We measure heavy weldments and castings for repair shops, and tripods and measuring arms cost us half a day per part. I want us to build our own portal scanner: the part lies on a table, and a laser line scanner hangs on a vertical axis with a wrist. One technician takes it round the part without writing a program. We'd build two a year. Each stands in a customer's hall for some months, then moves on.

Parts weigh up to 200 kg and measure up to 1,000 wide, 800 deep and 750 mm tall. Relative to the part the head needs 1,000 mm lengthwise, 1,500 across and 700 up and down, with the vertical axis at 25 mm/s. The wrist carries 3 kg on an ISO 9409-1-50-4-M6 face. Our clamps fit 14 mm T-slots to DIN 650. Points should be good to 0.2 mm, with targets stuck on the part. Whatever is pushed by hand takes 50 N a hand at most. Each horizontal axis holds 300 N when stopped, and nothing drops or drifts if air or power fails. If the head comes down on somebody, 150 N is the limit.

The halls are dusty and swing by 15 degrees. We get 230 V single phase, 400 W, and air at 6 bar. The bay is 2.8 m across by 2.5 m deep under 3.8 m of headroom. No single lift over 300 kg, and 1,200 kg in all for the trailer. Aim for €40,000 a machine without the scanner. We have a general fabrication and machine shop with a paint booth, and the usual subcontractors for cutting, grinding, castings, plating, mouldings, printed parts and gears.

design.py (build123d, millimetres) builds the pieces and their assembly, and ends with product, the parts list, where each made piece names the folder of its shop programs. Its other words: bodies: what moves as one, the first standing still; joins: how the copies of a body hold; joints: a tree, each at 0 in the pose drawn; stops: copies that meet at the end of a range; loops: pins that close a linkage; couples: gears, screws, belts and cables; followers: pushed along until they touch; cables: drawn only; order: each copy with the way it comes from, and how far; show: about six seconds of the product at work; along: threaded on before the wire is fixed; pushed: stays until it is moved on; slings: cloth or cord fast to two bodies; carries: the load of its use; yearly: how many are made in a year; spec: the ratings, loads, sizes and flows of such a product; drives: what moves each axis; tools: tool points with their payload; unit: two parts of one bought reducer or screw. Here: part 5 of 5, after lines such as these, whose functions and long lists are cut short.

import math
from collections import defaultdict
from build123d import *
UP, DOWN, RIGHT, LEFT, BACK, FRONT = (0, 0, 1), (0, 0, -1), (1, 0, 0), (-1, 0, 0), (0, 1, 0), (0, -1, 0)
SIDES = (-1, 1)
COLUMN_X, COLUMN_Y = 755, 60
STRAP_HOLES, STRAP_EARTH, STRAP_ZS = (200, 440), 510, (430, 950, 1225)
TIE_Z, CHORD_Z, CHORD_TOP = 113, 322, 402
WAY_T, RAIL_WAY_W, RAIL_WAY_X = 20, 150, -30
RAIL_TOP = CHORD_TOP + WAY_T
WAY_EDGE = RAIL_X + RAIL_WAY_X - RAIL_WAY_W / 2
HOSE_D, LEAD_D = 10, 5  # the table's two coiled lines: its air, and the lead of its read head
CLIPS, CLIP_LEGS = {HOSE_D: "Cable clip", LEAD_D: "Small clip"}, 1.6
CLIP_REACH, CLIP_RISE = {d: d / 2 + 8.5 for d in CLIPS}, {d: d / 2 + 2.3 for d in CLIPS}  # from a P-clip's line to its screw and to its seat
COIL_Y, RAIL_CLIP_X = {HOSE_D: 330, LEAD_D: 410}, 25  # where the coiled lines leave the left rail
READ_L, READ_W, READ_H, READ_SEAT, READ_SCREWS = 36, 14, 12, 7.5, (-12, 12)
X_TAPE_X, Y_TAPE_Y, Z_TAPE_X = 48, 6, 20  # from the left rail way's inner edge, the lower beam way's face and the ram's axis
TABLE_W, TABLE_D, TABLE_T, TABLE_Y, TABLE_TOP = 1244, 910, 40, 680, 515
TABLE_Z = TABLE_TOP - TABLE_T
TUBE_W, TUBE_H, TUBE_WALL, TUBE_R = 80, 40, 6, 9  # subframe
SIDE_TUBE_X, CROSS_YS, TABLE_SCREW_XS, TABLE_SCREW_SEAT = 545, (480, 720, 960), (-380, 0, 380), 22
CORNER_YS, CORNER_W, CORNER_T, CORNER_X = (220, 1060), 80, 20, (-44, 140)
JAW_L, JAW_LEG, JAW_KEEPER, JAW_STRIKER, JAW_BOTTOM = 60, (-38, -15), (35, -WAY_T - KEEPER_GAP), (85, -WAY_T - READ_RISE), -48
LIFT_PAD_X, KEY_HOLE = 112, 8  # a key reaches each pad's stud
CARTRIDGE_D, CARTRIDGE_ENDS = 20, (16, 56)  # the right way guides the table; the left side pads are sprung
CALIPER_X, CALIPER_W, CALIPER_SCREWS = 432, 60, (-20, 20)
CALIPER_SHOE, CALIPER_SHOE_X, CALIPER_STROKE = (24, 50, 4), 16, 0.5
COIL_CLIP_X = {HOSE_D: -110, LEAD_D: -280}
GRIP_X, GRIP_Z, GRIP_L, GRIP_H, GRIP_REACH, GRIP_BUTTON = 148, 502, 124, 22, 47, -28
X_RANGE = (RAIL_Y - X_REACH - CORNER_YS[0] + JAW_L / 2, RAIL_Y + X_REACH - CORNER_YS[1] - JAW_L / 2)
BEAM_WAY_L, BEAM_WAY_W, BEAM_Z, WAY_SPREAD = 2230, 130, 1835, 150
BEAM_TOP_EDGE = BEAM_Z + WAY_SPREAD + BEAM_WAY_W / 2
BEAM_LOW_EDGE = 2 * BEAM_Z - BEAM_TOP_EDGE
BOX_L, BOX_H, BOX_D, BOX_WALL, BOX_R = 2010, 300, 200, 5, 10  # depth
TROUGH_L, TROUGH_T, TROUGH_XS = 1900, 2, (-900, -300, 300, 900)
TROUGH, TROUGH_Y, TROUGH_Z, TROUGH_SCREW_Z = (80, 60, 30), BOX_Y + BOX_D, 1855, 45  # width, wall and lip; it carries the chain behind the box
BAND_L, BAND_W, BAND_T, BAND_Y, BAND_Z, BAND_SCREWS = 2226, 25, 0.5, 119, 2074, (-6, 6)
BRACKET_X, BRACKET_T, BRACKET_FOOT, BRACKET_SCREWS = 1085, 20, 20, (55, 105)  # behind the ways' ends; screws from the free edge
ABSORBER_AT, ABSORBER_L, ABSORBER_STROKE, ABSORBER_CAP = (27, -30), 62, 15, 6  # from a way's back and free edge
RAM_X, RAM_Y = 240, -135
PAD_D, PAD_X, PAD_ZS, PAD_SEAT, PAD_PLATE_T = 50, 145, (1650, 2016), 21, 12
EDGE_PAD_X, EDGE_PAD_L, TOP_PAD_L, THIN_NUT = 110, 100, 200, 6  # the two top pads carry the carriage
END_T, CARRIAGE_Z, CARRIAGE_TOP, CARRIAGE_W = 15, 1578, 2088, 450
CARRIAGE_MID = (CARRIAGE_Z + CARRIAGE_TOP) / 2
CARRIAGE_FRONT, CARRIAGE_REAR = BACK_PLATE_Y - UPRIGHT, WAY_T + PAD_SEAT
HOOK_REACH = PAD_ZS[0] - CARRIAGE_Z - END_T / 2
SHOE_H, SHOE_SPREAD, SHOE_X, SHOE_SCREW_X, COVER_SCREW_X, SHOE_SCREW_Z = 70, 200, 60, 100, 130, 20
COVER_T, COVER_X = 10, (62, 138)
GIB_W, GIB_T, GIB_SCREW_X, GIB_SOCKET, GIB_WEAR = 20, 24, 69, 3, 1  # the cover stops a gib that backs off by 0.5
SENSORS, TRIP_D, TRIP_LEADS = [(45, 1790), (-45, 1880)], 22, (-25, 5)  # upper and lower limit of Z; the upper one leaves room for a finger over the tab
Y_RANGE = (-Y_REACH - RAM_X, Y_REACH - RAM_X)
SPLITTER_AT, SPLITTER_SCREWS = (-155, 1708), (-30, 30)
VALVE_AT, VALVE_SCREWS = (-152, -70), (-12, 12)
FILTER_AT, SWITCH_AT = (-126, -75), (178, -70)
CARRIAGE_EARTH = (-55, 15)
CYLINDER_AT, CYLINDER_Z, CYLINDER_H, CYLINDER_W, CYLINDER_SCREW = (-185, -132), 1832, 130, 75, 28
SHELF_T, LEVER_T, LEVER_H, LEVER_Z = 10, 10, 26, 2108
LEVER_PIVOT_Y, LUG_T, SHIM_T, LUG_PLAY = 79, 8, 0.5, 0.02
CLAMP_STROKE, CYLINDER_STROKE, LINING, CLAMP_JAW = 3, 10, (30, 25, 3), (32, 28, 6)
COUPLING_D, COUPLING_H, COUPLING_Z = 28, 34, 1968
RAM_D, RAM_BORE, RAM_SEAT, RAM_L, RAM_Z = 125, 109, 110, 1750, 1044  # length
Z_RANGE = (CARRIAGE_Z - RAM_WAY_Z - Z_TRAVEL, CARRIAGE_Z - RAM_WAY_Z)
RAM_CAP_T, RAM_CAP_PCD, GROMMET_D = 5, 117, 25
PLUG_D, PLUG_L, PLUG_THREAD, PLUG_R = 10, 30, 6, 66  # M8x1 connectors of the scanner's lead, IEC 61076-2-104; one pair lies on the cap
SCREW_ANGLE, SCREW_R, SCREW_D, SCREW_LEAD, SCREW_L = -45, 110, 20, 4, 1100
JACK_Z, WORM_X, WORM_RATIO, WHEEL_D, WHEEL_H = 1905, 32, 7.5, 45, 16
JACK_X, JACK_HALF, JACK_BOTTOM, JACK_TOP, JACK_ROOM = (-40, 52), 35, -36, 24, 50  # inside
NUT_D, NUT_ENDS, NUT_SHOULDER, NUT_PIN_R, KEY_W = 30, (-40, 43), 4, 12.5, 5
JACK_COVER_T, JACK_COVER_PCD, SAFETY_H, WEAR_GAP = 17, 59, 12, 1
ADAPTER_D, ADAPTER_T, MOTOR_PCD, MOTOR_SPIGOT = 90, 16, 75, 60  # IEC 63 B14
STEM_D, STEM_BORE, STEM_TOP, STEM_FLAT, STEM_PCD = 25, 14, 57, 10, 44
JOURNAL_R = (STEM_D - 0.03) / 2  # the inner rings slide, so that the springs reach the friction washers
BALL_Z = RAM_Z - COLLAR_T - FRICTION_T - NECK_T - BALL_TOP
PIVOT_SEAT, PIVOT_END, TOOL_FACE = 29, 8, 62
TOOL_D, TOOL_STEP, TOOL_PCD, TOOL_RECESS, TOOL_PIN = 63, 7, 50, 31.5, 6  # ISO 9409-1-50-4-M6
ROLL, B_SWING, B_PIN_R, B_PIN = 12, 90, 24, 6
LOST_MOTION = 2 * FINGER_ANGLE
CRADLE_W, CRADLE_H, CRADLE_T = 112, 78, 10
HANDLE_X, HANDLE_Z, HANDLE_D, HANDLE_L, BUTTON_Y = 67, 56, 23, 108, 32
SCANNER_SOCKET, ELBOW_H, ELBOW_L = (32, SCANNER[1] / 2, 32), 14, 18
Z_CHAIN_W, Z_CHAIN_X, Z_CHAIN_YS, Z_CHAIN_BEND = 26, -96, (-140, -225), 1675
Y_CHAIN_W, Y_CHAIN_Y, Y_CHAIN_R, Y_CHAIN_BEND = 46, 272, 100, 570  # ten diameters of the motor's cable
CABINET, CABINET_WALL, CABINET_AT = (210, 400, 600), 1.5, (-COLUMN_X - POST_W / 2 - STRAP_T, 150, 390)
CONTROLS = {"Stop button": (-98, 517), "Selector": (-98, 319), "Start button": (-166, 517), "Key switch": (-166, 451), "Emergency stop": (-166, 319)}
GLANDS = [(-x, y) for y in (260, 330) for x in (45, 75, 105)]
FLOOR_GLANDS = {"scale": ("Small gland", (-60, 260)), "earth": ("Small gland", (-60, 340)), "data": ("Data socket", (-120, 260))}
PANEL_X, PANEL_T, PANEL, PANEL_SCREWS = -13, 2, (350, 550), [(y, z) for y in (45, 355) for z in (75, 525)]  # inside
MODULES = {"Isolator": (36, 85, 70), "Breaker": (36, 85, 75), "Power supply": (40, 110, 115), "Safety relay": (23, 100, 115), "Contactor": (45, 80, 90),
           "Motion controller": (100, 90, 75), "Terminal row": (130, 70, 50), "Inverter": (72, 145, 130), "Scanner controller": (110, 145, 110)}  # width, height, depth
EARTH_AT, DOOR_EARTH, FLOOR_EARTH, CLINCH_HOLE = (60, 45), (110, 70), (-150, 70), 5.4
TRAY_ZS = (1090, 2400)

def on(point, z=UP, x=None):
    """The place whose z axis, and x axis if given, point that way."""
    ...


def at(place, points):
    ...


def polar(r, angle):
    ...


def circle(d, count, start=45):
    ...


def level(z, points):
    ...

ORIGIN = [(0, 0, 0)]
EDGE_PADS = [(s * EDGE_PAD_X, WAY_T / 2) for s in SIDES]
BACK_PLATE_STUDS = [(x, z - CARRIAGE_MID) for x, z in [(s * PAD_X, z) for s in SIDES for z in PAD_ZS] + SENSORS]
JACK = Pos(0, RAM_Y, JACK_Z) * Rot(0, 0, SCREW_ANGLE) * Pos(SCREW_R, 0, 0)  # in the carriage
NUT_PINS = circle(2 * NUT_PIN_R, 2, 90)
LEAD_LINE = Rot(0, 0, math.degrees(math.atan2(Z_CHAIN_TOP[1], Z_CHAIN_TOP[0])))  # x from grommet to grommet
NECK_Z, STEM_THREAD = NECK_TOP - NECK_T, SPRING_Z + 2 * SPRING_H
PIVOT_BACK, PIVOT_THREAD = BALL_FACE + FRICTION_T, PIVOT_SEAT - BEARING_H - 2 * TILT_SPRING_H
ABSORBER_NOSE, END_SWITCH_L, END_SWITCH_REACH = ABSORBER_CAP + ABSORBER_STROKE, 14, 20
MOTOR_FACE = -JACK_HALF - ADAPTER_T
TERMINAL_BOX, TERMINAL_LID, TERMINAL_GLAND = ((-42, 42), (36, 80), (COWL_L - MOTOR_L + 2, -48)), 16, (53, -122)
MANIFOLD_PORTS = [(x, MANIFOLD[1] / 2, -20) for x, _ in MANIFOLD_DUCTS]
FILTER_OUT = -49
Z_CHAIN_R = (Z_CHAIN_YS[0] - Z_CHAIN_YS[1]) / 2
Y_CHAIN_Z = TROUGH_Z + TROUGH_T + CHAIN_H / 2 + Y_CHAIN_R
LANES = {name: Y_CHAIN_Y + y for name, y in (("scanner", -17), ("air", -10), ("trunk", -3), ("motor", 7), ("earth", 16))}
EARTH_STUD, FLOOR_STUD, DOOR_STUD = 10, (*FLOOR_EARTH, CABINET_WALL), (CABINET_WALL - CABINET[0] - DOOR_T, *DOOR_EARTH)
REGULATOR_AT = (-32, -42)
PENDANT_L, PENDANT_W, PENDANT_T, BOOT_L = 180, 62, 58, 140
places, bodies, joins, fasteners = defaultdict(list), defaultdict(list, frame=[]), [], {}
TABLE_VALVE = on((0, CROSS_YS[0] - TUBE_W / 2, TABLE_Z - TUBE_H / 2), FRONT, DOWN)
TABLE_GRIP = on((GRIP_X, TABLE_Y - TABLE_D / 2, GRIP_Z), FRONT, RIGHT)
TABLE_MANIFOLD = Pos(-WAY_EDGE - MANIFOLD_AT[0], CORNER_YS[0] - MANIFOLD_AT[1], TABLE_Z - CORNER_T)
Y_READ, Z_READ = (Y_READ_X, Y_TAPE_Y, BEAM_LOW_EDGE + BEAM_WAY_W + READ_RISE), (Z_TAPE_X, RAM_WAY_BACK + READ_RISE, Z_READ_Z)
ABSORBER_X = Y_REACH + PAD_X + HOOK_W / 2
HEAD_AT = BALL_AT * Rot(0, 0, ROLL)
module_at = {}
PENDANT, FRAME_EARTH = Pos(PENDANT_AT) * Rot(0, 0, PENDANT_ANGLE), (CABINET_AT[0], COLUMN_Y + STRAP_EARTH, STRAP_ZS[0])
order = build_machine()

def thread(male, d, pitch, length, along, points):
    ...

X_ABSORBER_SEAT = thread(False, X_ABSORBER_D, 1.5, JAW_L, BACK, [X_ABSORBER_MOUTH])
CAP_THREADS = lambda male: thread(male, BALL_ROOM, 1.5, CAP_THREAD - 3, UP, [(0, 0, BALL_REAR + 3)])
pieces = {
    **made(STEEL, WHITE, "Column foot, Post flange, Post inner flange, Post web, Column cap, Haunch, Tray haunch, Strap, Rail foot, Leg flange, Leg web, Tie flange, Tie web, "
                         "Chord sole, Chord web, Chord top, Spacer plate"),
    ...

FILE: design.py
for piece, planned in {
    "Ball": CAP_THREADS(False),
    "Ball cap": CAP_THREADS(True),
    "Stem": thread(True, 2 * JOURNAL_R, 1.5, STEM_TOP - STEM_THREAD - 1, DOWN, [(0, 0, STEM_TOP)]),
    "Pivot": thread(True, 2 * JOURNAL_R, 1.5, PIVOT_THREAD + 1 - PIVOT_END, UP, [(0, 0, PIVOT_END)]) + thread(False, 6, 1, 10, DOWN, level(TOOL_FACE, circle(TOOL_PCD, 4))),
    "Rod coupling": thread(False, 8, 1.25, COUPLING_H, UP, ORIGIN),
    "Shoe cover": thread(False, 6, 1, COVER_T, UP, [(GIB_SCREW_X, s * SHOE_SCREW_Z, 0) for s in SIDES]),
    "Drive nut": thread(False, SCREW_D, SCREW_LEAD, NUT_ENDS[1] - NUT_ENDS[0], UP, [(0, 0, NUT_ENDS[0])]) + thread(False, 2.5, 0.45, 9, DOWN, level(NUT_ENDS[1], NUT_PINS)),
    "Safety nut": thread(False, SCREW_D, SCREW_LEAD, SAFETY_H, UP, ORIGIN),
    "Jaw": thread(False, 12, 1, JAW_LEG[1] - JAW_LEG[0], RIGHT, [(JAW_LEG[0], 0, -WAY_T / 2)]) + X_ABSORBER_SEAT,
    "Spring jaw": thread(False, CARTRIDGE_D, 1.5, JAW_LEG[1] - JAW_LEG[0], RIGHT, [(JAW_LEG[0], 0, -WAY_T / 2)]) + X_ABSORBER_SEAT,
    **dict.fromkeys(("Band bracket", "Absorber block"), thread(False, 12, 1, BRACKET_T, UP, [(*ABSORBER_AT, 0)])),
    "Corner plate": thread(False, 12, 1, CORNER_T, UP, [(LIFT_PAD_X, 0, 0)]),
    "Back plate": thread(False, 12, 1, PAD_PLATE_T, UP, level(0, BACK_PLATE_STUDS)),
    "Top plate": thread(False, 12, 1, END_T, UP, level(0, EDGE_PADS)),
    "Bottom plate": thread(False, 12, 1, END_T, UP, level(0, EDGE_PADS)),
    "Hook": thread(False, 12, 1, PAD_PLATE_T, UP, [(0, HOOK_REACH, 0)]),
}.items():
    pieces[piece]["threads"] = planned


def cable(d, finish, *legs, bend=4):
    """A cable along straight runs whose corners are rounded to bend diameters; each leg is a body and the corners that it carries."""
    corners = [(body, Vector(p)) for body, points in legs for p in points]
    runs = [b - a for (_, a), (_, b) in zip(corners, corners[1:])]
    room = [run.length * (0.9 if k in (0, len(runs) - 1) else 0.5) for k, run in enumerate(runs)]
    marks = [(*corners[0], runs[0])]
    for k, ((body, corner), before, after) in enumerate(zip(corners[1:], runs, runs[1:])):
        cut = min(room[k], room[k + 1], max(bend * d * math.tan(math.radians(before.get_angle(after)) / 2), 1))
        for point, run in ((corner - before.normalized() * cut, before), (corner + after.normalized() * cut, after)):
            marks += [(body, point, run)] * ((point - marks[-1][1]).length > 0.5)
    marks.append((*corners[-1], runs[-1]))
    return {"d": d, "finish": finish, "through": [[body, [round(v, 1) for v in p], [round(v, 3) for v in run.normalized()]] for body, p, run in marks]}


def on_carriage(*points):
    return "carriage", at(Pos(RAM_X, 0), points)


def coil(spine, r, turns):
    """The corners of a coiled line round a curve."""
    curve, corners = Spline(*spine), []
    for quarter in range(4 * turns + 1):
        centre, way = curve @ (quarter / turns / 4), curve % (quarter / turns / 4)
        across = Plane(centre, x_dir=Vector(BACK).cross(way), z_dir=way)
        corners.append(tuple(across.from_local_coords(polar(r * math.sqrt(2), 90 * quarter))))
    return corners


SHEATH, BLUE, CLEAR_TUBE, CORE, EARTH, FREE = "black rubber", "#1f6fd0 plastic", "#d4d8d8 plastic", "dark blue plastic", "#7fae1e plastic", 60
TRAY_X, TRAY_Y, AIR_UNIT = CABINET_AT[0] - 20, COLUMN_Y + STRAP_HOLES[1], Pos(CABINET_AT[0] + REGULATOR_AT[0], COLUMN_Y + STRAP_HOLES[0] + REGULATOR_AT[1], STRAP_ZS[2])
WIRE_X, WIRE_LANES, WIRE_RISER = PANEL_X - 22, (45, 192, 400, 560), CABINET[1] - 22


def terminal(module, side, offset=0, depth=0):
    """From a terminal on the top (1) or the underside (-1) of a module to the lane beside it."""
    (y, z), height = module_at[module], MODULES[module.rpartition("-")[0]][1]
    lane = min((lane for lane in WIRE_LANES if (lane - z) * side > 0), key=lambda lane: abs(lane - z))
    return [(WIRE_X - depth, y + offset, z + side * height / 2), (WIRE_X - depth, y + offset, lane + depth % 11 - 5)]


def wire(d, finish, start, end):
    """Inside the cabinet: along the lanes, and from lane to lane at the rear wall."""
    riser = [(x, WIRE_RISER, z) for x, _, z in (start[-1], end[-1])] * (abs(start[-1][2] - end[-1][2]) > 30)
    return cable(d, finish, ("frame", at(Pos(CABINET_AT), start + riser + end[::-1])))


def contact(name, offset=0):
    """From the back of an operator's contact block to the nearest lane."""
    x, z = CONTROLS[name]
    return [(x + offset, 47, z), (x + offset, 68, z), (x + offset, 68, min(WIRE_LANES, key=lambda lane: abs(lane - z)) + 10)]


def through_gland(k, start):
    """From a terminal to the outside of a gland on the cabinet's top."""
    x, y = GLANDS[k]
    front = [(x - 110 if x > -100 else x - 50, y, z) for z in (start[-1][2], WIRE_LANES[-1] - 20)] * (start[-1][2] < WIRE_LANES[-1] - 30)
    return at(Pos(CABINET_AT), [*start, *front, (x, y, WIRE_LANES[-1] - 20 * bool(front)), (x, y, CABINET[2] + 60)])


def through_floor(use, start, z):
    """From a terminal out of a gland in the cabinet's floor, and down to that height."""
    x, y = FLOOR_GLANDS[use][1]
    return at(Pos(CABINET_AT), [*start, (start[-1][0], y, start[-1][2]), (x, y, start[-1][2]), (x, y, z - CABINET_AT[2])])


CHAIN_LOW, CHAIN_HIGH = Y_CHAIN_Z - Y_CHAIN_R, Y_CHAIN_Z + Y_CHAIN_R


def up_the_tray(k):
    """The k-th line in the tray, to where it leaves it above the trough."""
    y, z = TRAY_Y - 36 + 10 * k, CHAIN_LOW + 30 + 9 * k
    return [(TRAY_X, y, TRAY_ZS[0] + (610 if k == 0 else -20)), (TRAY_X, y, z), (-TROUGH_L / 2 - 9 * k, y, z)]


def to_carriage(d, finish, start, line, k, corners, *legs):
    """Up the tray, along the trough and round the beam's chain; then by those corners on the carriage."""
    rise, lane = up_the_tray(k), LANES[line]
    x, _, z = rise[-1]
    bend = [(Y_CHAIN_BEND + u, lane, Y_CHAIN_Z + v) for u, v in circle(2 * Y_CHAIN_R / math.cos(math.pi / 24), 24, -82.5)[:12]]
    return cable(d, finish, ("frame", start + rise + [(x, lane, z), (-820, lane, z), (-700, lane, CHAIN_LOW), (-40, lane, CHAIN_LOW)]),
                 ("carriage", bend), on_carriage((-20, lane, CHAIN_HIGH), (-50 - 8 * d, lane, CHAIN_HIGH), *corners), *legs)


def end_switch_lead(side):
    """From the trough's end it hangs under the upper way's overhang, and rises to the switch."""
    (*rise, (x, y, z)), lane, end = up_the_tray(4.5 + side / 2), TROUGH_Y + 9, side * (BOX_L / 2 + 12)
    trough = [(x, lane, z), (-900, lane, TROUGH_Z + 4), (TROUGH_L / 2, lane, TROUGH_Z + 4)] * (side > 0)
    switch = [(side * (ABSORBER_X + ABSORBER_NOSE + END_SWITCH_L / 2), WAY_T + ABSORBER_AT[0], BEAM_TOP_EDGE + ABSORBER_AT[1] - END_SWITCH_REACH - drop) for drop in (20, 0)]
    hang = [(end, lane, 1885), (end, 60, 1885), (side * 1047, 40, 1888), (side * 1071, 28, 1918)]
    return cable(3, SHEATH, ("frame", through_gland(4, terminal("Motion controller-1", 1, 18 + 7 * side, 26 + 2 * side)) + rise + [(x, y, z)] + trough + hang + switch), bend=8)


RAM_TOP, CRADLE_AT = RAM_Z + RAM_L, HEAD_AT * Pos(0, 0, TOOL_FACE)


def up_the_ram(side):
    """Through the ram's chain; three lines lie side by side."""
    x, (rear, front) = RAM_X + Z_CHAIN_X + 6 * side, Z_CHAIN_YS
    bend = [(x, (rear + front) / 2 + u, Z_CHAIN_BEND + v) for u, v in circle(2 * Z_CHAIN_R / math.cos(math.pi / 8), 8, 202.5)[3::-1]]
    return [("carriage", [(x, rear, CARRIAGE_TOP + 30), *bend, (x, front, Z_CHAIN_BEND + 60)]), ("ram", [(x, front, RAM_TOP - 60), (x, front, over_cap(side))])]


def down_the_ram(side):
    """Down the tube and through both axes of the wrist."""
    x = RAM_X + 4.2 * side
    return [("ram", [(x, RAM_Y, over_cap(side)), (x, RAM_Y, RAM_Z + 200)]), ("ball", [(x, RAM_Y, BALL_Z)])]


def over_cap(side):
    return RAM_TOP + (45 if side else RAM_CAP_T + CLIP_RISE[PLUG_D])


def cap_connector(end):
    return "ram", at(Pos(RAM_X, RAM_Y, over_cap(0)) * LEAD_LINE, [(PLUG_R + end * PLUG_L, 0, 0)])


def pilot_tube(side):
    """Air goes to the left button, and comes back from the right one."""
    x, grip = side * (HANDLE_X + 2.2), HANDLE_Z - 2
    head = at(CRADLE_AT, [(4.2 * side, 0, 6), (4.2 * side, 54, 6), (x * 0.5, 70, grip * 0.5), (x, 76, grip), (x, BUTTON_Y + 4.5, grip)])
    start = on_carriage((VALVE_AT[0] + 15, VALVE_AT[1] + 6 * side, CARRIAGE_TOP + 38), (Z_CHAIN_X + 6 * side, VALVE_AT[1] + 6 * side, CARRIAGE_TOP + 50), (Z_CHAIN_X + 6 * side, Z_CHAIN_YS[0], CARRIAGE_TOP + 62))
    return cable(4, BLUE, start, *up_the_ram(side), *down_the_ram(side), ("head", head), bend=3)


def grip_tube(side):
    """From the table's valve to the button of its grip, and back."""
    x, sag = GRIP_BUTTON + 2.2 * side, 5 * side
    grip = at(TABLE_GRIP, [(-135, -36, -25), (-90, -48 - sag, -5), (x, -40 - sag, GRIP_REACH - 13), (x, -4.5, GRIP_REACH - 13)])
    return cable(4, BLUE, ("table", at(TABLE_VALVE, [(8 * side, 0, rise) for rise in (48, 90)]) + grip), bend=8)


def socket(s, t):
    """From a socket of the splitter out to the front."""
    return [(SPLITTER_AT[0] + 8 * s, CARRIAGE_FRONT - y, SPLITTER_AT[1] + 13 * t) for y in (28, 50)]


def table_tubes(side):
    """From the manifold of the table's valve to the pads of one rail."""
    lift, edge, z, (near, far), lane = side * (WAY_EDGE + LIFT_PAD_X), side * (WAY_EDGE - 6), RAIL_TOP + 6.5, CORNER_YS, 380
    start = at(TABLE_VALVE, [(-9, side * 16, rise) for rise in (28, 60)])
    if side > 0:
        yield cable(4, BLUE, ("table", [*start, (440, lane, 466), (490, lane, z), (lift, lane, z), (lift, near + 50, z)]))
    else:
        outlet, inlet = [at(TABLE_MANIFOLD * Pos(port), [(0, 0, 0), (0, 22, 0)]) for port in MANIFOLD_PORTS]
        yield cable(4, BLUE, ("table", [*start, (-440, lane, 466), (-494, lane, 445), (-494, inlet[1][1], 440), *inlet[::-1]]), bend=3)
        yield cable(4, BLUE, ("table", [*outlet, (lift + 25, *outlet[1][1:])]), bend=3)
    yield cable(4, BLUE, ("table", [(lift + side * 12, near + 50, z), (lift + side * 12, far - 50, z)]))
    for y in (near, far):
        yield cable(4, BLUE, ("table", [(lift - side * 12, y + 50, z), (lift - side * 12, y + 110, z), (edge, y + 110, z), (edge, y + 65, RAIL_TOP - 10), (edge, y + 50, RAIL_TOP - 10)]))


def carriage_tubes():
    """From pad to pad, in front of the ways, behind them and along their edges."""
    r, (low, high), front, rear = PAD_D / 2, PAD_ZS, -7, WAY_T + 7
    for y in (front, rear):
        yield from (cable(4, BLUE, on_carriage((r - PAD_X, y, z), (PAD_X - r, y, z))) for z in PAD_ZS)
    yield cable(4, BLUE, on_carriage((-PAD_X, front, high - r), (-PAD_X, front, low + r)))
    for s, z, edge, outer, pad in ((1, high, BEAM_TOP_EDGE, 17, TOP_PAD_L / 2), (-1, low, BEAM_LOW_EDGE, 19, EDGE_PAD_L / 2)):
        across = [(-PAD_X, front), *[(0, front), (0, rear)] * (s > 0), (-PAD_X, rear)]  # on top it passes between the pads
        yield cable(4, BLUE, on_carriage((-PAD_X, front, z + s * r), *level(edge + s * outer, across), (-PAD_X, rear, z + s * r)), bend=3)
        yield cable(4, BLUE, on_carriage((pad - EDGE_PAD_X, WAY_T / 2, edge + s * 6), (EDGE_PAD_X - pad, WAY_T / 2, edge + s * 6)))
        yield cable(4, BLUE, on_carriage((PAD_X, front, z + s * r), (PAD_X, front - 7, edge + s * 6), (EDGE_PAD_X, front - 7, edge + s * 6), (EDGE_PAD_X, 1, edge + s * 6)), bend=3)


OVER_TOP, UNDER_CHORD = CARRIAGE_TOP + 28, {d: (COIL_Y[d], CHORD_Z - CLIP_RISE[d]) for d in CLIPS}
ON_TUBE = {d: (CROSS_YS[0] - TUBE_W / 2 - CLIP_RISE[d], TABLE_Z - TUBE_H / 2 - CLIP_REACH[d]) for d in CLIPS}
HOSE_COIL = coil([(x, COIL_Y[HOSE_D], z) for x, z in ((-455, 355), (-411, 334), (-341, 333), (-271, 366), (-195, 418))], 30, 15)
LEAD_COIL = coil([(x, COIL_Y[LEAD_D], z) for x, z in ((-440, 338), (-381, 323), (-338, 325), (-295, 340), (-230, 382))], 15, 24)
X_READ = (-WAY_EDGE - X_TAPE_X, CORNER_YS[0] + READ_L / 2, RAIL_TOP + JAW_STRIKER[1] + READ_H / 2)
ELBOW = (SCANNER_SOCKET[1] + ELBOW_H, CRADLE_T + SCANNER_SOCKET[2])
TOP_PORT = CYLINDER_Z + CYLINDER_H - 6
MOTOR_AT = Pos(RAM_X, 0) * JACK * on((WORM_X, MOTOR_FACE, 0), BACK, RIGHT)
CONDUIT = at(Pos(RAM_X, 0), [(-328, -115, 2044), (-262, -170, 1945), (-200, -215, 1812), (-120, -265, 1845)]) + at(MOTOR_AT, [(TERMINAL_BOX[0][0] - reach, *TERMINAL_GLAND) for reach in (60, 14)])
PENDANT_LOOP = [(-965, -280), (-900, -385), (-760, -400), (-690, -290), (-705, -170), (-670, -40), (-760, -10), (-835, -100), (-845, -195), (-900, -235)]
floor_loops = [(-800 + (x + 800) * (size if k < 8 else 1), -215 + (y + 215) * (size if k < 8 else 1), min(z, 9) if k > 7 else z) for size, z in ((1, 4), (0.9, 4), (0.78, 11), (0.62, 4)) for k, (x, y) in enumerate(PENDANT_LOOP)]

# Supply
#   230 V, 10 A: mains down the tray > plug > isolator > breaker > two contactors in series > inverter
#   earth: terminal row > mounting plate, enclosure, door, machine frame and carriage, each by a stud of its own; the motor also by the earth core of its cable
#   24 V, 5 A: power supply behind the breaker > safety relay, both controllers, sensors and scanner; behind the safety relay > contactor coils and the motor's brake
#   6 bar: blue line down the tray > filter regulator > coiled hose > table's valve; and > beam chain > fine filter > carriage's valve
#     pads, buttons and pressure switch are fed from the manifolds ahead of the valves; without pilot air a valve vents its clamp, and the spring closes it
# Loads
#   X and Y have no motor: the button of the table's grip pilots the table's valve; the two on the head's handles, in series, pilot the carriage's
#   Z motor (1 A), its brake and the encoder on the worm: inverter, by the hybrid cable in the beam chain and the conduit across the ram
#     it runs only while a pendant key is held, and stops when worm and Z scale differ by 1 mm, as they do once the ram lifts off its screw
#   read heads of Y and Z, Z limit sensors and pressure switch: motion controller, by the splitter's trunk in the beam chain
#   read head of X: motion controller, by the coiled lead under the table; its zero is the tape's reference mark
#   end switches, which give Y its zero: motion controller, by two leads down the tray
#   scanner: scanner controller, by both chains, the connectors on the ram's cap, the ram's bore, the wrist and the elbow on its top
#     that controller latches the three scales with each profile, finds the wrist's setting from targets on the work, and sends the points out by the data socket
#   both emergency stops (two channels), start, stop and key switch: safety relay, which drops the contactors; selector and pendant keys: motion controller
cables = [
    cable(8, SHEATH, ("frame", at(Pos(CABINET_AT), [terminal("Isolator-1", 1, 13, 10)[0], (*GLANDS[3], CABINET[2] - 8)]))),
    cable(8, SHEATH, ("frame", at(Pos(CABINET_AT), [(*GLANDS[3], CABINET[2] + z) for z in (48, 80)]) + [(TRAY_X, TRAY_Y + 36, TRAY_ZS[0] + 50), (TRAY_X, TRAY_Y + 36, TRAY_ZS[1])])),
    *[wire(d, SHEATH, terminal(*a), terminal(*b)) for d, a, b in [
        (5, ("Isolator-1", -1, -8, 0), ("Breaker-1", -1, 8, 0)),
        (5, ("Breaker-1", 1, 8, 2), ("Power supply-1", 1, 0, 2)),
        (5, ("Breaker-1", 1, -8, 9), ("Contactor-1", 1, 10, 9)),
        (5, ("Contactor-1", -1, -10, 1), ("Contactor-2", -1, 12, 1)),
        (5, ("Contactor-2", -1, -14, 28), ("Inverter-1", 1, 0, 28)),
        (3, ("Power supply-1", -1, -8, 50), ("Safety relay-1", -1, 0, 50)),
        (3, ("Power supply-1", -1, 8, 14), ("Motion controller-1", 1, 40, 14)),
        (3, ("Motion controller-1", 1, -40, 5), ("Terminal row-1", 1, 50, 5)),
        (3, ("Safety relay-1", 1, -6, 20), ("Contactor-1", 1, -10, 20)),
        (3, ("Safety relay-1", 1, 6, 26), ("Contactor-2", 1, 0, 26)),
        (3, ("Safety relay-1", -1, -6, 40), ("Terminal row-1", 1, 35, 9)),
        (3, ("Safety relay-1", -1, 6, 34), ("Motion controller-1", 1, 33, 34)),
        (3, ("Power supply-1", -1, 0, 35), ("Scanner controller-1", 1, 0, 35)),
        (3, ("Motion controller-1", 1, -30, 40), ("Scanner controller-1", -1, -14, 40)),
        (3, ("Motion controller-1", 1, -5, 33), ("Inverter-1", -1, -20, 33))]],
    *[wire(2, CORE, contact(name, offset), terminal("Safety relay-1", side, 0, depth)) for name, offset, side, depth in [
        ("Emergency stop", -6, -1, 60), ("Emergency stop", 6, -1, 66), ("Start button", 0, 1, 60), ("Stop button", 0, 1, 50), ("Key switch", 0, -1, 72)]],
    wire(2, CORE, contact("Selector"), terminal("Motion controller-1", 1, -20, 20)),
    wire(3, EARTH, terminal("Isolator-1", 1, 12, 20), terminal("Terminal row-1", -1, 55, 0)),
    wire(3, EARTH, [(PANEL_X - PANEL_T - 2.7, EARTH_AT[0], EARTH_AT[1] + z) for z in (20, 40)] + [(WIRE_X, EARTH_AT[0] + 20, WIRE_LANES[0] + 20)], terminal("Terminal row-1", -1, -40, 0)),
    wire(3, EARTH, [(FLOOR_STUD[0], FLOOR_STUD[1] + y, FLOOR_STUD[2] + 2.7) for y in (20, 55)] + [(-90, 140, WIRE_LANES[0])], terminal("Terminal row-1", -1, -25, 8)),
    wire(3, EARTH, [(DOOR_STUD[0] + 2.7, DOOR_STUD[1], DOOR_STUD[2] + z) for z in (20, 130)] + [(-170, 125, 230), (-150, 140, WIRE_LANES[0] + 20)], terminal("Terminal row-1", -1, -10, 11)),
    cable(4, EARTH, ("frame", through_floor("earth", terminal("Terminal row-1", -1, 30, 5), 350) + [(FRAME_EARTH[0] - 2.7, FRAME_EARTH[1], z) for z in (350, FRAME_EARTH[2] - 20)])),
    cable(8, SHEATH, ("frame", through_gland(2, terminal("Safety relay-1", 1, 0, 74)) + [(-945, 330, 1120), (-930, 130, 1080), (-931, 100, 780), (-946, 90, 490), (-982, 60, 285), (-1034, 30, 140), (-1078, 0, 4), (-1058, -110, 4), (-1005, -205, 4),
                      *floor_loops, (-900, -330, 14), (-800, -375, 22), *at(PENDANT, [(PENDANT_L / 2 + BOOT_L + reach, 0, 0) for reach in (25, 0)])]), bend=FREE),
    to_carriage(10, SHEATH, through_gland(0, terminal("Inverter-1", 1, 20, 70)), "motor", 2,
                [(-255, 225, OVER_TOP - 4), (-265, 50, OVER_TOP - 4), (-320, -30, 2100), (-345, -100, 2070)], ("carriage", CONDUIT)),
    to_carriage(4, EARTH, through_gland(4, terminal("Terminal row-1", 1, -20, 11)), "earth", 6,
                [(-75, 210, OVER_TOP - 10), *[(CARRIAGE_EARTH[0], CARRIAGE_EARTH[1] + y, CARRIAGE_TOP + 2.7) for y in (45, 20)]]),
    cable(14, SHEATH, ("carriage", CONDUIT), bend=3),
    cable(4, SHEATH, ("carriage", at(MOTOR_AT, [(0, 0, ADAPTER_T + 2 * JACK_HALF + z) for z in (16, 45)]) + at(Pos(RAM_X, 0), [(188, -160, 2000), (205, -155, 1965), (248, -160, 1945), (200, -215, 1895)])
                      + at(MOTOR_AT, [(TERMINAL_BOX[0][1] + reach, 53, -70) for reach in (40, 0)])), bend=FREE),
    to_carriage(6, SHEATH, through_gland(1, terminal("Terminal row-1", 1, 20, 4)), "trunk", 1,
                [(-230, 210, OVER_TOP - 6), (-240, 45, OVER_TOP - 6), (-248, -35, 2108), (-250, -75, 2040), (-245, -150, 1860), (-227, -190, 1805),
                 (SPLITTER_AT[0], -135, 1795), (SPLITTER_AT[0], -99, 1785), (SPLITTER_AT[0], -99, SPLITTER_AT[1] + 38)]),
    to_carriage(4, SHEATH, through_gland(5, terminal("Scanner controller-1", 1, 30, 70)), "scanner", 3,
                [(Z_CHAIN_X, 200, OVER_TOP + 30), (Z_CHAIN_X, 0, OVER_TOP + 50), (Z_CHAIN_X, Z_CHAIN_YS[0], OVER_TOP + 50)], *up_the_ram(0), cap_connector(1)),
    cable(4, SHEATH, cap_connector(-1), *down_the_ram(0), ("head", at(CRADLE_AT, [(0, 0, 6), (0, ELBOW[0], 6), (0, *ELBOW), (SCANNER_SOCKET[0] - ELBOW_L, *ELBOW)])), bend=3),
    cable(5, SHEATH, ("frame", at(Pos(CABINET_AT), terminal("Scanner controller-1", -1, 40, 80) + [(*FLOOR_GLANDS["data"][1], z) for z in (WIRE_LANES[0], 8)]))),
    *map(end_switch_lead, SIDES),
    *map(pilot_tube, SIDES),
    cable(4, BLUE, ("head", at(CRADLE_AT, [(s * (HANDLE_X - 2.2), y, HANDLE_Z - 2) for s in SIDES for y in (66, BUTTON_Y + 4.5)[::s]])), bend=3),
    *[cable(3, SHEATH, on_carriage((x, 3.5, z), (x, 18, z), (-150, 18, z), (-196, 18, 1790 + 10 * k), (-196, -100, 1790 + 10 * k), (-245 - 5 * k, -125, 1735), (-200, -140, 1715), *socket(-1, 1)[::-1]), bend=5) for k, (x, z) in enumerate(SENSORS)],
    cable(3, SHEATH, on_carriage(*at(Pos(Y_READ), [(-READ_L / 2 - x, 0, -READ_H / 2) for x in (0, 30)]), (-196, Y_TAPE_Y, 1770), (-196, -100, 1770), (-225, -125, 1730), (-200, -140, 1695), *socket(-1, -1)[::-1]), bend=5),
    cable(3, SHEATH, on_carriage(*socket(1, -1), (-116, -140, 1730), (-116, -110, 1765), (-95, -85, 1785), (-90, -46, 1790), *at(Pos(Z_READ), [(0, -READ_H / 2, -READ_L / 2 - z) for z in (27, 0)])), bend=6),
    cable(3, SHEATH, on_carriage(*socket(1, 1), (-116, -130, 1760), (-116, -110, 1805), (-116, -106, 1860), (-128, -100, 1972), (-160, -99, 1985), (-162, -104, OVER_TOP + 40), (-140, 25, OVER_TOP + 30), (150, 25, OVER_TOP + 30),
                                 (*SWITCH_AT, OVER_TOP + 75), (*SWITCH_AT, CARRIAGE_TOP + 46)), bend=8),
    cable(LEAD_D, SHEATH, ("frame", through_floor("scale", terminal("Motion controller-1", -1, 15, 0), UNDER_CHORD[LEAD_D][1]) + [(-545, *UNDER_CHORD[LEAD_D]), (-480, *UNDER_CHORD[LEAD_D])]),
          ("table", [*LEAD_COIL, (-190, 420, 415), *[(x, *ON_TUBE[LEAD_D]) for x in (-215, -420)], (-480, 400, X_READ[2]), (X_READ[0], 360, X_READ[2]), X_READ])),
    cable(12, BLUE, ("frame", [(TRAY_X - 22, TRAY_Y - 20, TRAY_ZS[1]), (TRAY_X - 22, TRAY_Y - 20, 1560), (TRAY_X - 62, 420, 1440), *at(AIR_UNIT, [(0, 90, 130), (0, 75, 33), (0, 24, 33)])])),
    cable(HOSE_D, SHEATH, ("frame", at(AIR_UNIT, [(6, -36, 36), (20, -70, 20), (20, -60, -90), (8, -30, -170)]) + [(-866, 260, 1005), (-830, 320, 1030), *[(x, *UNDER_CHORD[HOSE_D]) for x in (-825, -545)]]),
          ("table", [*HOSE_COIL, *[(COIL_CLIP_X[HOSE_D] + x, *ON_TUBE[HOSE_D]) for x in (-70, 30)], *at(TABLE_VALVE, [(0, -42, 14), (0, -21, 14)])]), bend=6),
    cable(10, SHEATH, ("frame", at(AIR_UNIT, [(6, -36, 36), (20, -70, 55), (20, -50, 130), (-2, -30, 220)])), bend=FREE),
    to_carriage(6, CLEAR_TUBE, at(AIR_UNIT, [(-2, -30, 220), (-28, -10, 310)]) + [(-935, 400, 1590), (-935, TRAY_Y - 36, 1630)], "air", 0,
                [(-130, 200, OVER_TOP + 8), (-105, -20, OVER_TOP + 12), (FILTER_AT[0], FILTER_AT[1] + FILTER_OUT, OVER_TOP + 20), (FILTER_AT[0], FILTER_AT[1] + FILTER_OUT, CARRIAGE_TOP + 6)]),
    cable(6, CLEAR_TUBE, on_carriage((FILTER_AT[0], FILTER_AT[1] + FILTER_OUT, CARRIAGE_TOP - 76), (FILTER_AT[0], FILTER_AT[1] + FILTER_OUT, 1985), (-152, -135, 1985), (-152, -125, CARRIAGE_TOP + 14), (VALVE_AT[0], VALVE_AT[1] - 21, CARRIAGE_TOP + 14)), bend=3),
    cable(6, BLUE, on_carriage((VALVE_AT[0], VALVE_AT[1] - 7, OVER_TOP + 14), (-175, -110, OVER_TOP + 20), (-235, -115, OVER_TOP), (-236, -120, 2040), (-255, CYLINDER_AT[1], TOP_PORT),
                               (CYLINDER_AT[0] - CYLINDER_W / 2, CYLINDER_AT[1], TOP_PORT)), bend=FREE),
    cable(4, BLUE, on_carriage((VALVE_AT[0] - 15, VALVE_AT[1], OVER_TOP + 12), (-240, -85, OVER_TOP + 14), (-295, -100, 2092), (-255, -60, 2066), (-215, -7, 2061), (-PAD_X - 14, -7, 2061), (-PAD_X - 14, -7, PAD_ZS[1] + 21)), bend=FREE),
    cable(4, BLUE, on_carriage((VALVE_AT[0], VALVE_AT[1] + 7, OVER_TOP + 10), (-140, 15, OVER_TOP + 8), (140, 15, OVER_TOP + 8), (SWITCH_AT[0], -20, CARRIAGE_TOP + 20), (SWITCH_AT[0], SWITCH_AT[1] + 27, CARRIAGE_TOP + 20))),
    *carriage_tubes(),
    *table_tubes(-1),
    *table_tubes(1),
    *map(grip_tube, SIDES),
    cable(4, BLUE, ("table", [*at(TABLE_VALVE, [(0, 21, 14), (0, 60, 14)]), (380, 410, 460), (WAY_EDGE - 70, 420, 428), (WAY_EDGE - 30, 860, 428), (WAY_EDGE - 30, 900, 410), (WAY_EDGE - 30, CROSS_YS[2] - CALIPER_W / 2, 410)])),
]

OPEN = {"X": {"upper shoe": CALIPER_STROKE, "lower shoe": CALIPER_STROKE}, "Y": {"clamp": -CLAMP_STROKE}}
RAM_AXIS = [RAM_X, RAM_Y, BALL_Z]
jack_point = lambda *p: list((Pos(RAM_X, 0) * JACK * Pos(p)).position)


def hinge(name, base, moves, at, axis, **more):
    return {"name": name, "type": "hinge", "on": base, "moves": moves, "at": list(at), "axis": list(axis), **more}


def slide(name, base, moves, at, axis, span, **more):
    return {"name": name, "type": "slide", "on": base, "moves": moves, "at": list(at), "axis": list(axis), "range": list(span), **more}


def stop(joint, at, *between):
    return {"joint": joint, "at": at, "between": list(between)}


product = {
    "name": "Portal scanning robot with a vertical ram",
    "yearly": 2,
    "pieces": pieces,
    "bodies": dict(bodies),
    "joins": joins,
    "joints": [
        slide("X", "frame", "table", (0, TABLE_Y, RAIL_TOP), BACK, X_RANGE, after=OPEN["X"], holds_by=["Caliper shoe-1", "Rail way-2"]),
        slide("Y", "frame", "carriage", (RAM_X, 0, BEAM_Z), RIGHT, Y_RANGE, after=OPEN["Y"], holds_by=["Lining-2", "Brake band-1"]),  # 1050 N on two dry linings hold 700 N
        slide("Z", "carriage", "ram", (RAM_X, RAM_Y, CARRIAGE_MID), UP, Z_RANGE),
        hinge("C", "ram", "ball", RAM_AXIS, UP, range=[-180, 180], holds_by=["Friction washer-2", "Stem-1"]),  # 605 N from the disc springs, 6.5 N m
        hinge("B", "ball", "head", RAM_AXIS, FRONT, range=[-B_SWING - ROLL, B_SWING - ROLL], holds_by=["Friction washer-1", "Pivot-1"]),  # 300 N, 3.2 N m
        hinge("stop ring", "ram", "stop ring", RAM_AXIS, UP, range=[-LOST_MOTION, LOST_MOTION]),
        slide("upper shoe", "table", "upper shoe", (WAY_EDGE + CALIPER_SHOE_X, CROSS_YS[2], RAIL_TOP), UP, (0, CALIPER_STROKE)),
        slide("lower shoe", "table", "lower shoe", (WAY_EDGE + CALIPER_SHOE_X, CROSS_YS[2], CHORD_TOP), DOWN, (0, CALIPER_STROKE)),
        hinge("Z nut", "carriage", "Z nut", jack_point(0, 0, 0), UP),
        hinge("Z worm", "carriage", "Z worm", jack_point(WORM_X, 0, 0), (*polar(1, SCREW_ANGLE + 90), 0)),
        slide("clamp", "carriage", "clamp rod", (RAM_X + CYLINDER_AT[0], CYLINDER_AT[1], CYLINDER_Z), UP, (-CLAMP_STROKE, 0)),
        hinge("clamp lever", "carriage", "clamp lever", (RAM_X + CYLINDER_AT[0], LEVER_PIVOT_Y, BAND_Z), LEFT),
    ],

    "stops": [
        stop("X", X_RANGE[0], "Table absorber plunger-3", "Left hand stop-2"), stop("X", X_RANGE[1], "Table absorber plunger-4", "Right hand stop-2"),
        stop("Y", Y_RANGE[0], "Hook-2", "Absorber plunger-2"), stop("Y", Y_RANGE[1], "Hook-4", "Absorber plunger-4"),  # the beam stops follow, at the end of the absorbers' stroke
        stop("Z", Z_RANGE[0], "Ram stop-1", "Top plate-1"), stop("Z", Z_RANGE[1], "Ram tab-1", "Bottom plate-1"),
        stop("C", -180, "Stop ring-1", "Shoulder screw-1"), stop("C", 180, "Stop ring-1", "Shoulder screw-1"),
        stop("B", -B_SWING - ROLL, "Dowel 6x14-1", "Ball-1"), stop("B", B_SWING - ROLL, "Dowel 6x14-1", "Ball-1"),
        stop("clamp", -CLAMP_STROKE, "Clamp piston-1", "Clamp cylinder-1"), stop("clamp", 0, "Lining-2", "Brake band-1"),
        *[stop(joint, end, f"Caliper shoe-{k + 1}", other) for k, joint in enumerate(OPEN["X"]) for end, other in ((0, "Rail way-2"), (CALIPER_STROKE, "Caliper-1"))],
    ],
    "loops": [{"between": ["clamp lever", "clamp rod"], "at": [RAM_X + CYLINDER_AT[0], CYLINDER_AT[1], LEVER_Z], "axis": list(RIGHT), "type": "slot", "along": list(BACK)}],
    "followers": [{"joint": "stop ring", "between": ["Stop ring-1", "Stop finger-1"], "pushed": True}],
    "couples": [
        {"follows": "Z nut", "drive": "Z", "ratio": -360 / SCREW_LEAD, "between": ["Drive nut-1", "Lift screw-1"]},
        {"follows": "Z nut", "drive": "Z", "ratio": -360 / SCREW_LEAD, "between": ["Safety nut-1", "Lift screw-1"]},
        {"follows": "Z worm", "drive": "Z nut", "ratio": WORM_RATIO, "between": ["Worm-1", "Worm wheel-1"], "unit": True},
    ],
    "slings": [["Ram chain-1", "carriage", "ram"], ["Beam chain-1", "frame", "carriage"]],
    "drives": [
        {"joint": "Z", "by": ["Motor case-1", "Motor rotor-1"], "rated": 1000, "peak": 2000, "speed": 25, "brake": True},
        {"joint": "clamp", "by": ["Clamp cylinder-1", "Clamp piston-1"], "rated": 200, "peak": 200, "speed": 20},
        *[{"joint": joint, "by": ["Caliper-1", f"Caliper shoe-{k + 1}"], "rated": 2000, "peak": 2000, "speed": 5} for k, joint in enumerate(OPEN["X"])],
    ],
    "tools": [{"on": "Scanner-1", "at": list((HEAD_AT * Pos(0, 0, 100)).position), "payload_kg": 3}],
    "carries": [{"on": ["Table top-1"], "newtons": 2000}],
    "cables": cables,
    "order": order,
    "show": [
        {"move": {**OPEN["X"], **OPEN["Y"]}, "seconds": 0.2},
        {"move": {"X": -620, "Y": -640, "B": -ROLL}, "seconds": 1.3},
        {"move": {"Z": -220, "C": 60}, "seconds": 0.9},
        {"move": {"Y": 160, "B": -45}, "seconds": 1.2},
        {"move": {"X": -900, "C": -60}, "seconds": 0.7},
        {"move": {"Y": -640, "B": 35}, "seconds": 1.2},
        {"move": {"Z": 380, "C": 0}, "seconds": 0.9},
        {"move": {"X": 0, "Y": 0, "Z": 0, "B": 0}, "seconds": 1.2},
        {"move": dict.fromkeys([*OPEN["X"], *OPEN["Y"]], 0), "seconds": 0.2},
    ],
    "spec": {"grams": 963000, "volts": 230, "watts": 400,
             "mates": [["Pivot-1", "PCD 50"]]},
}
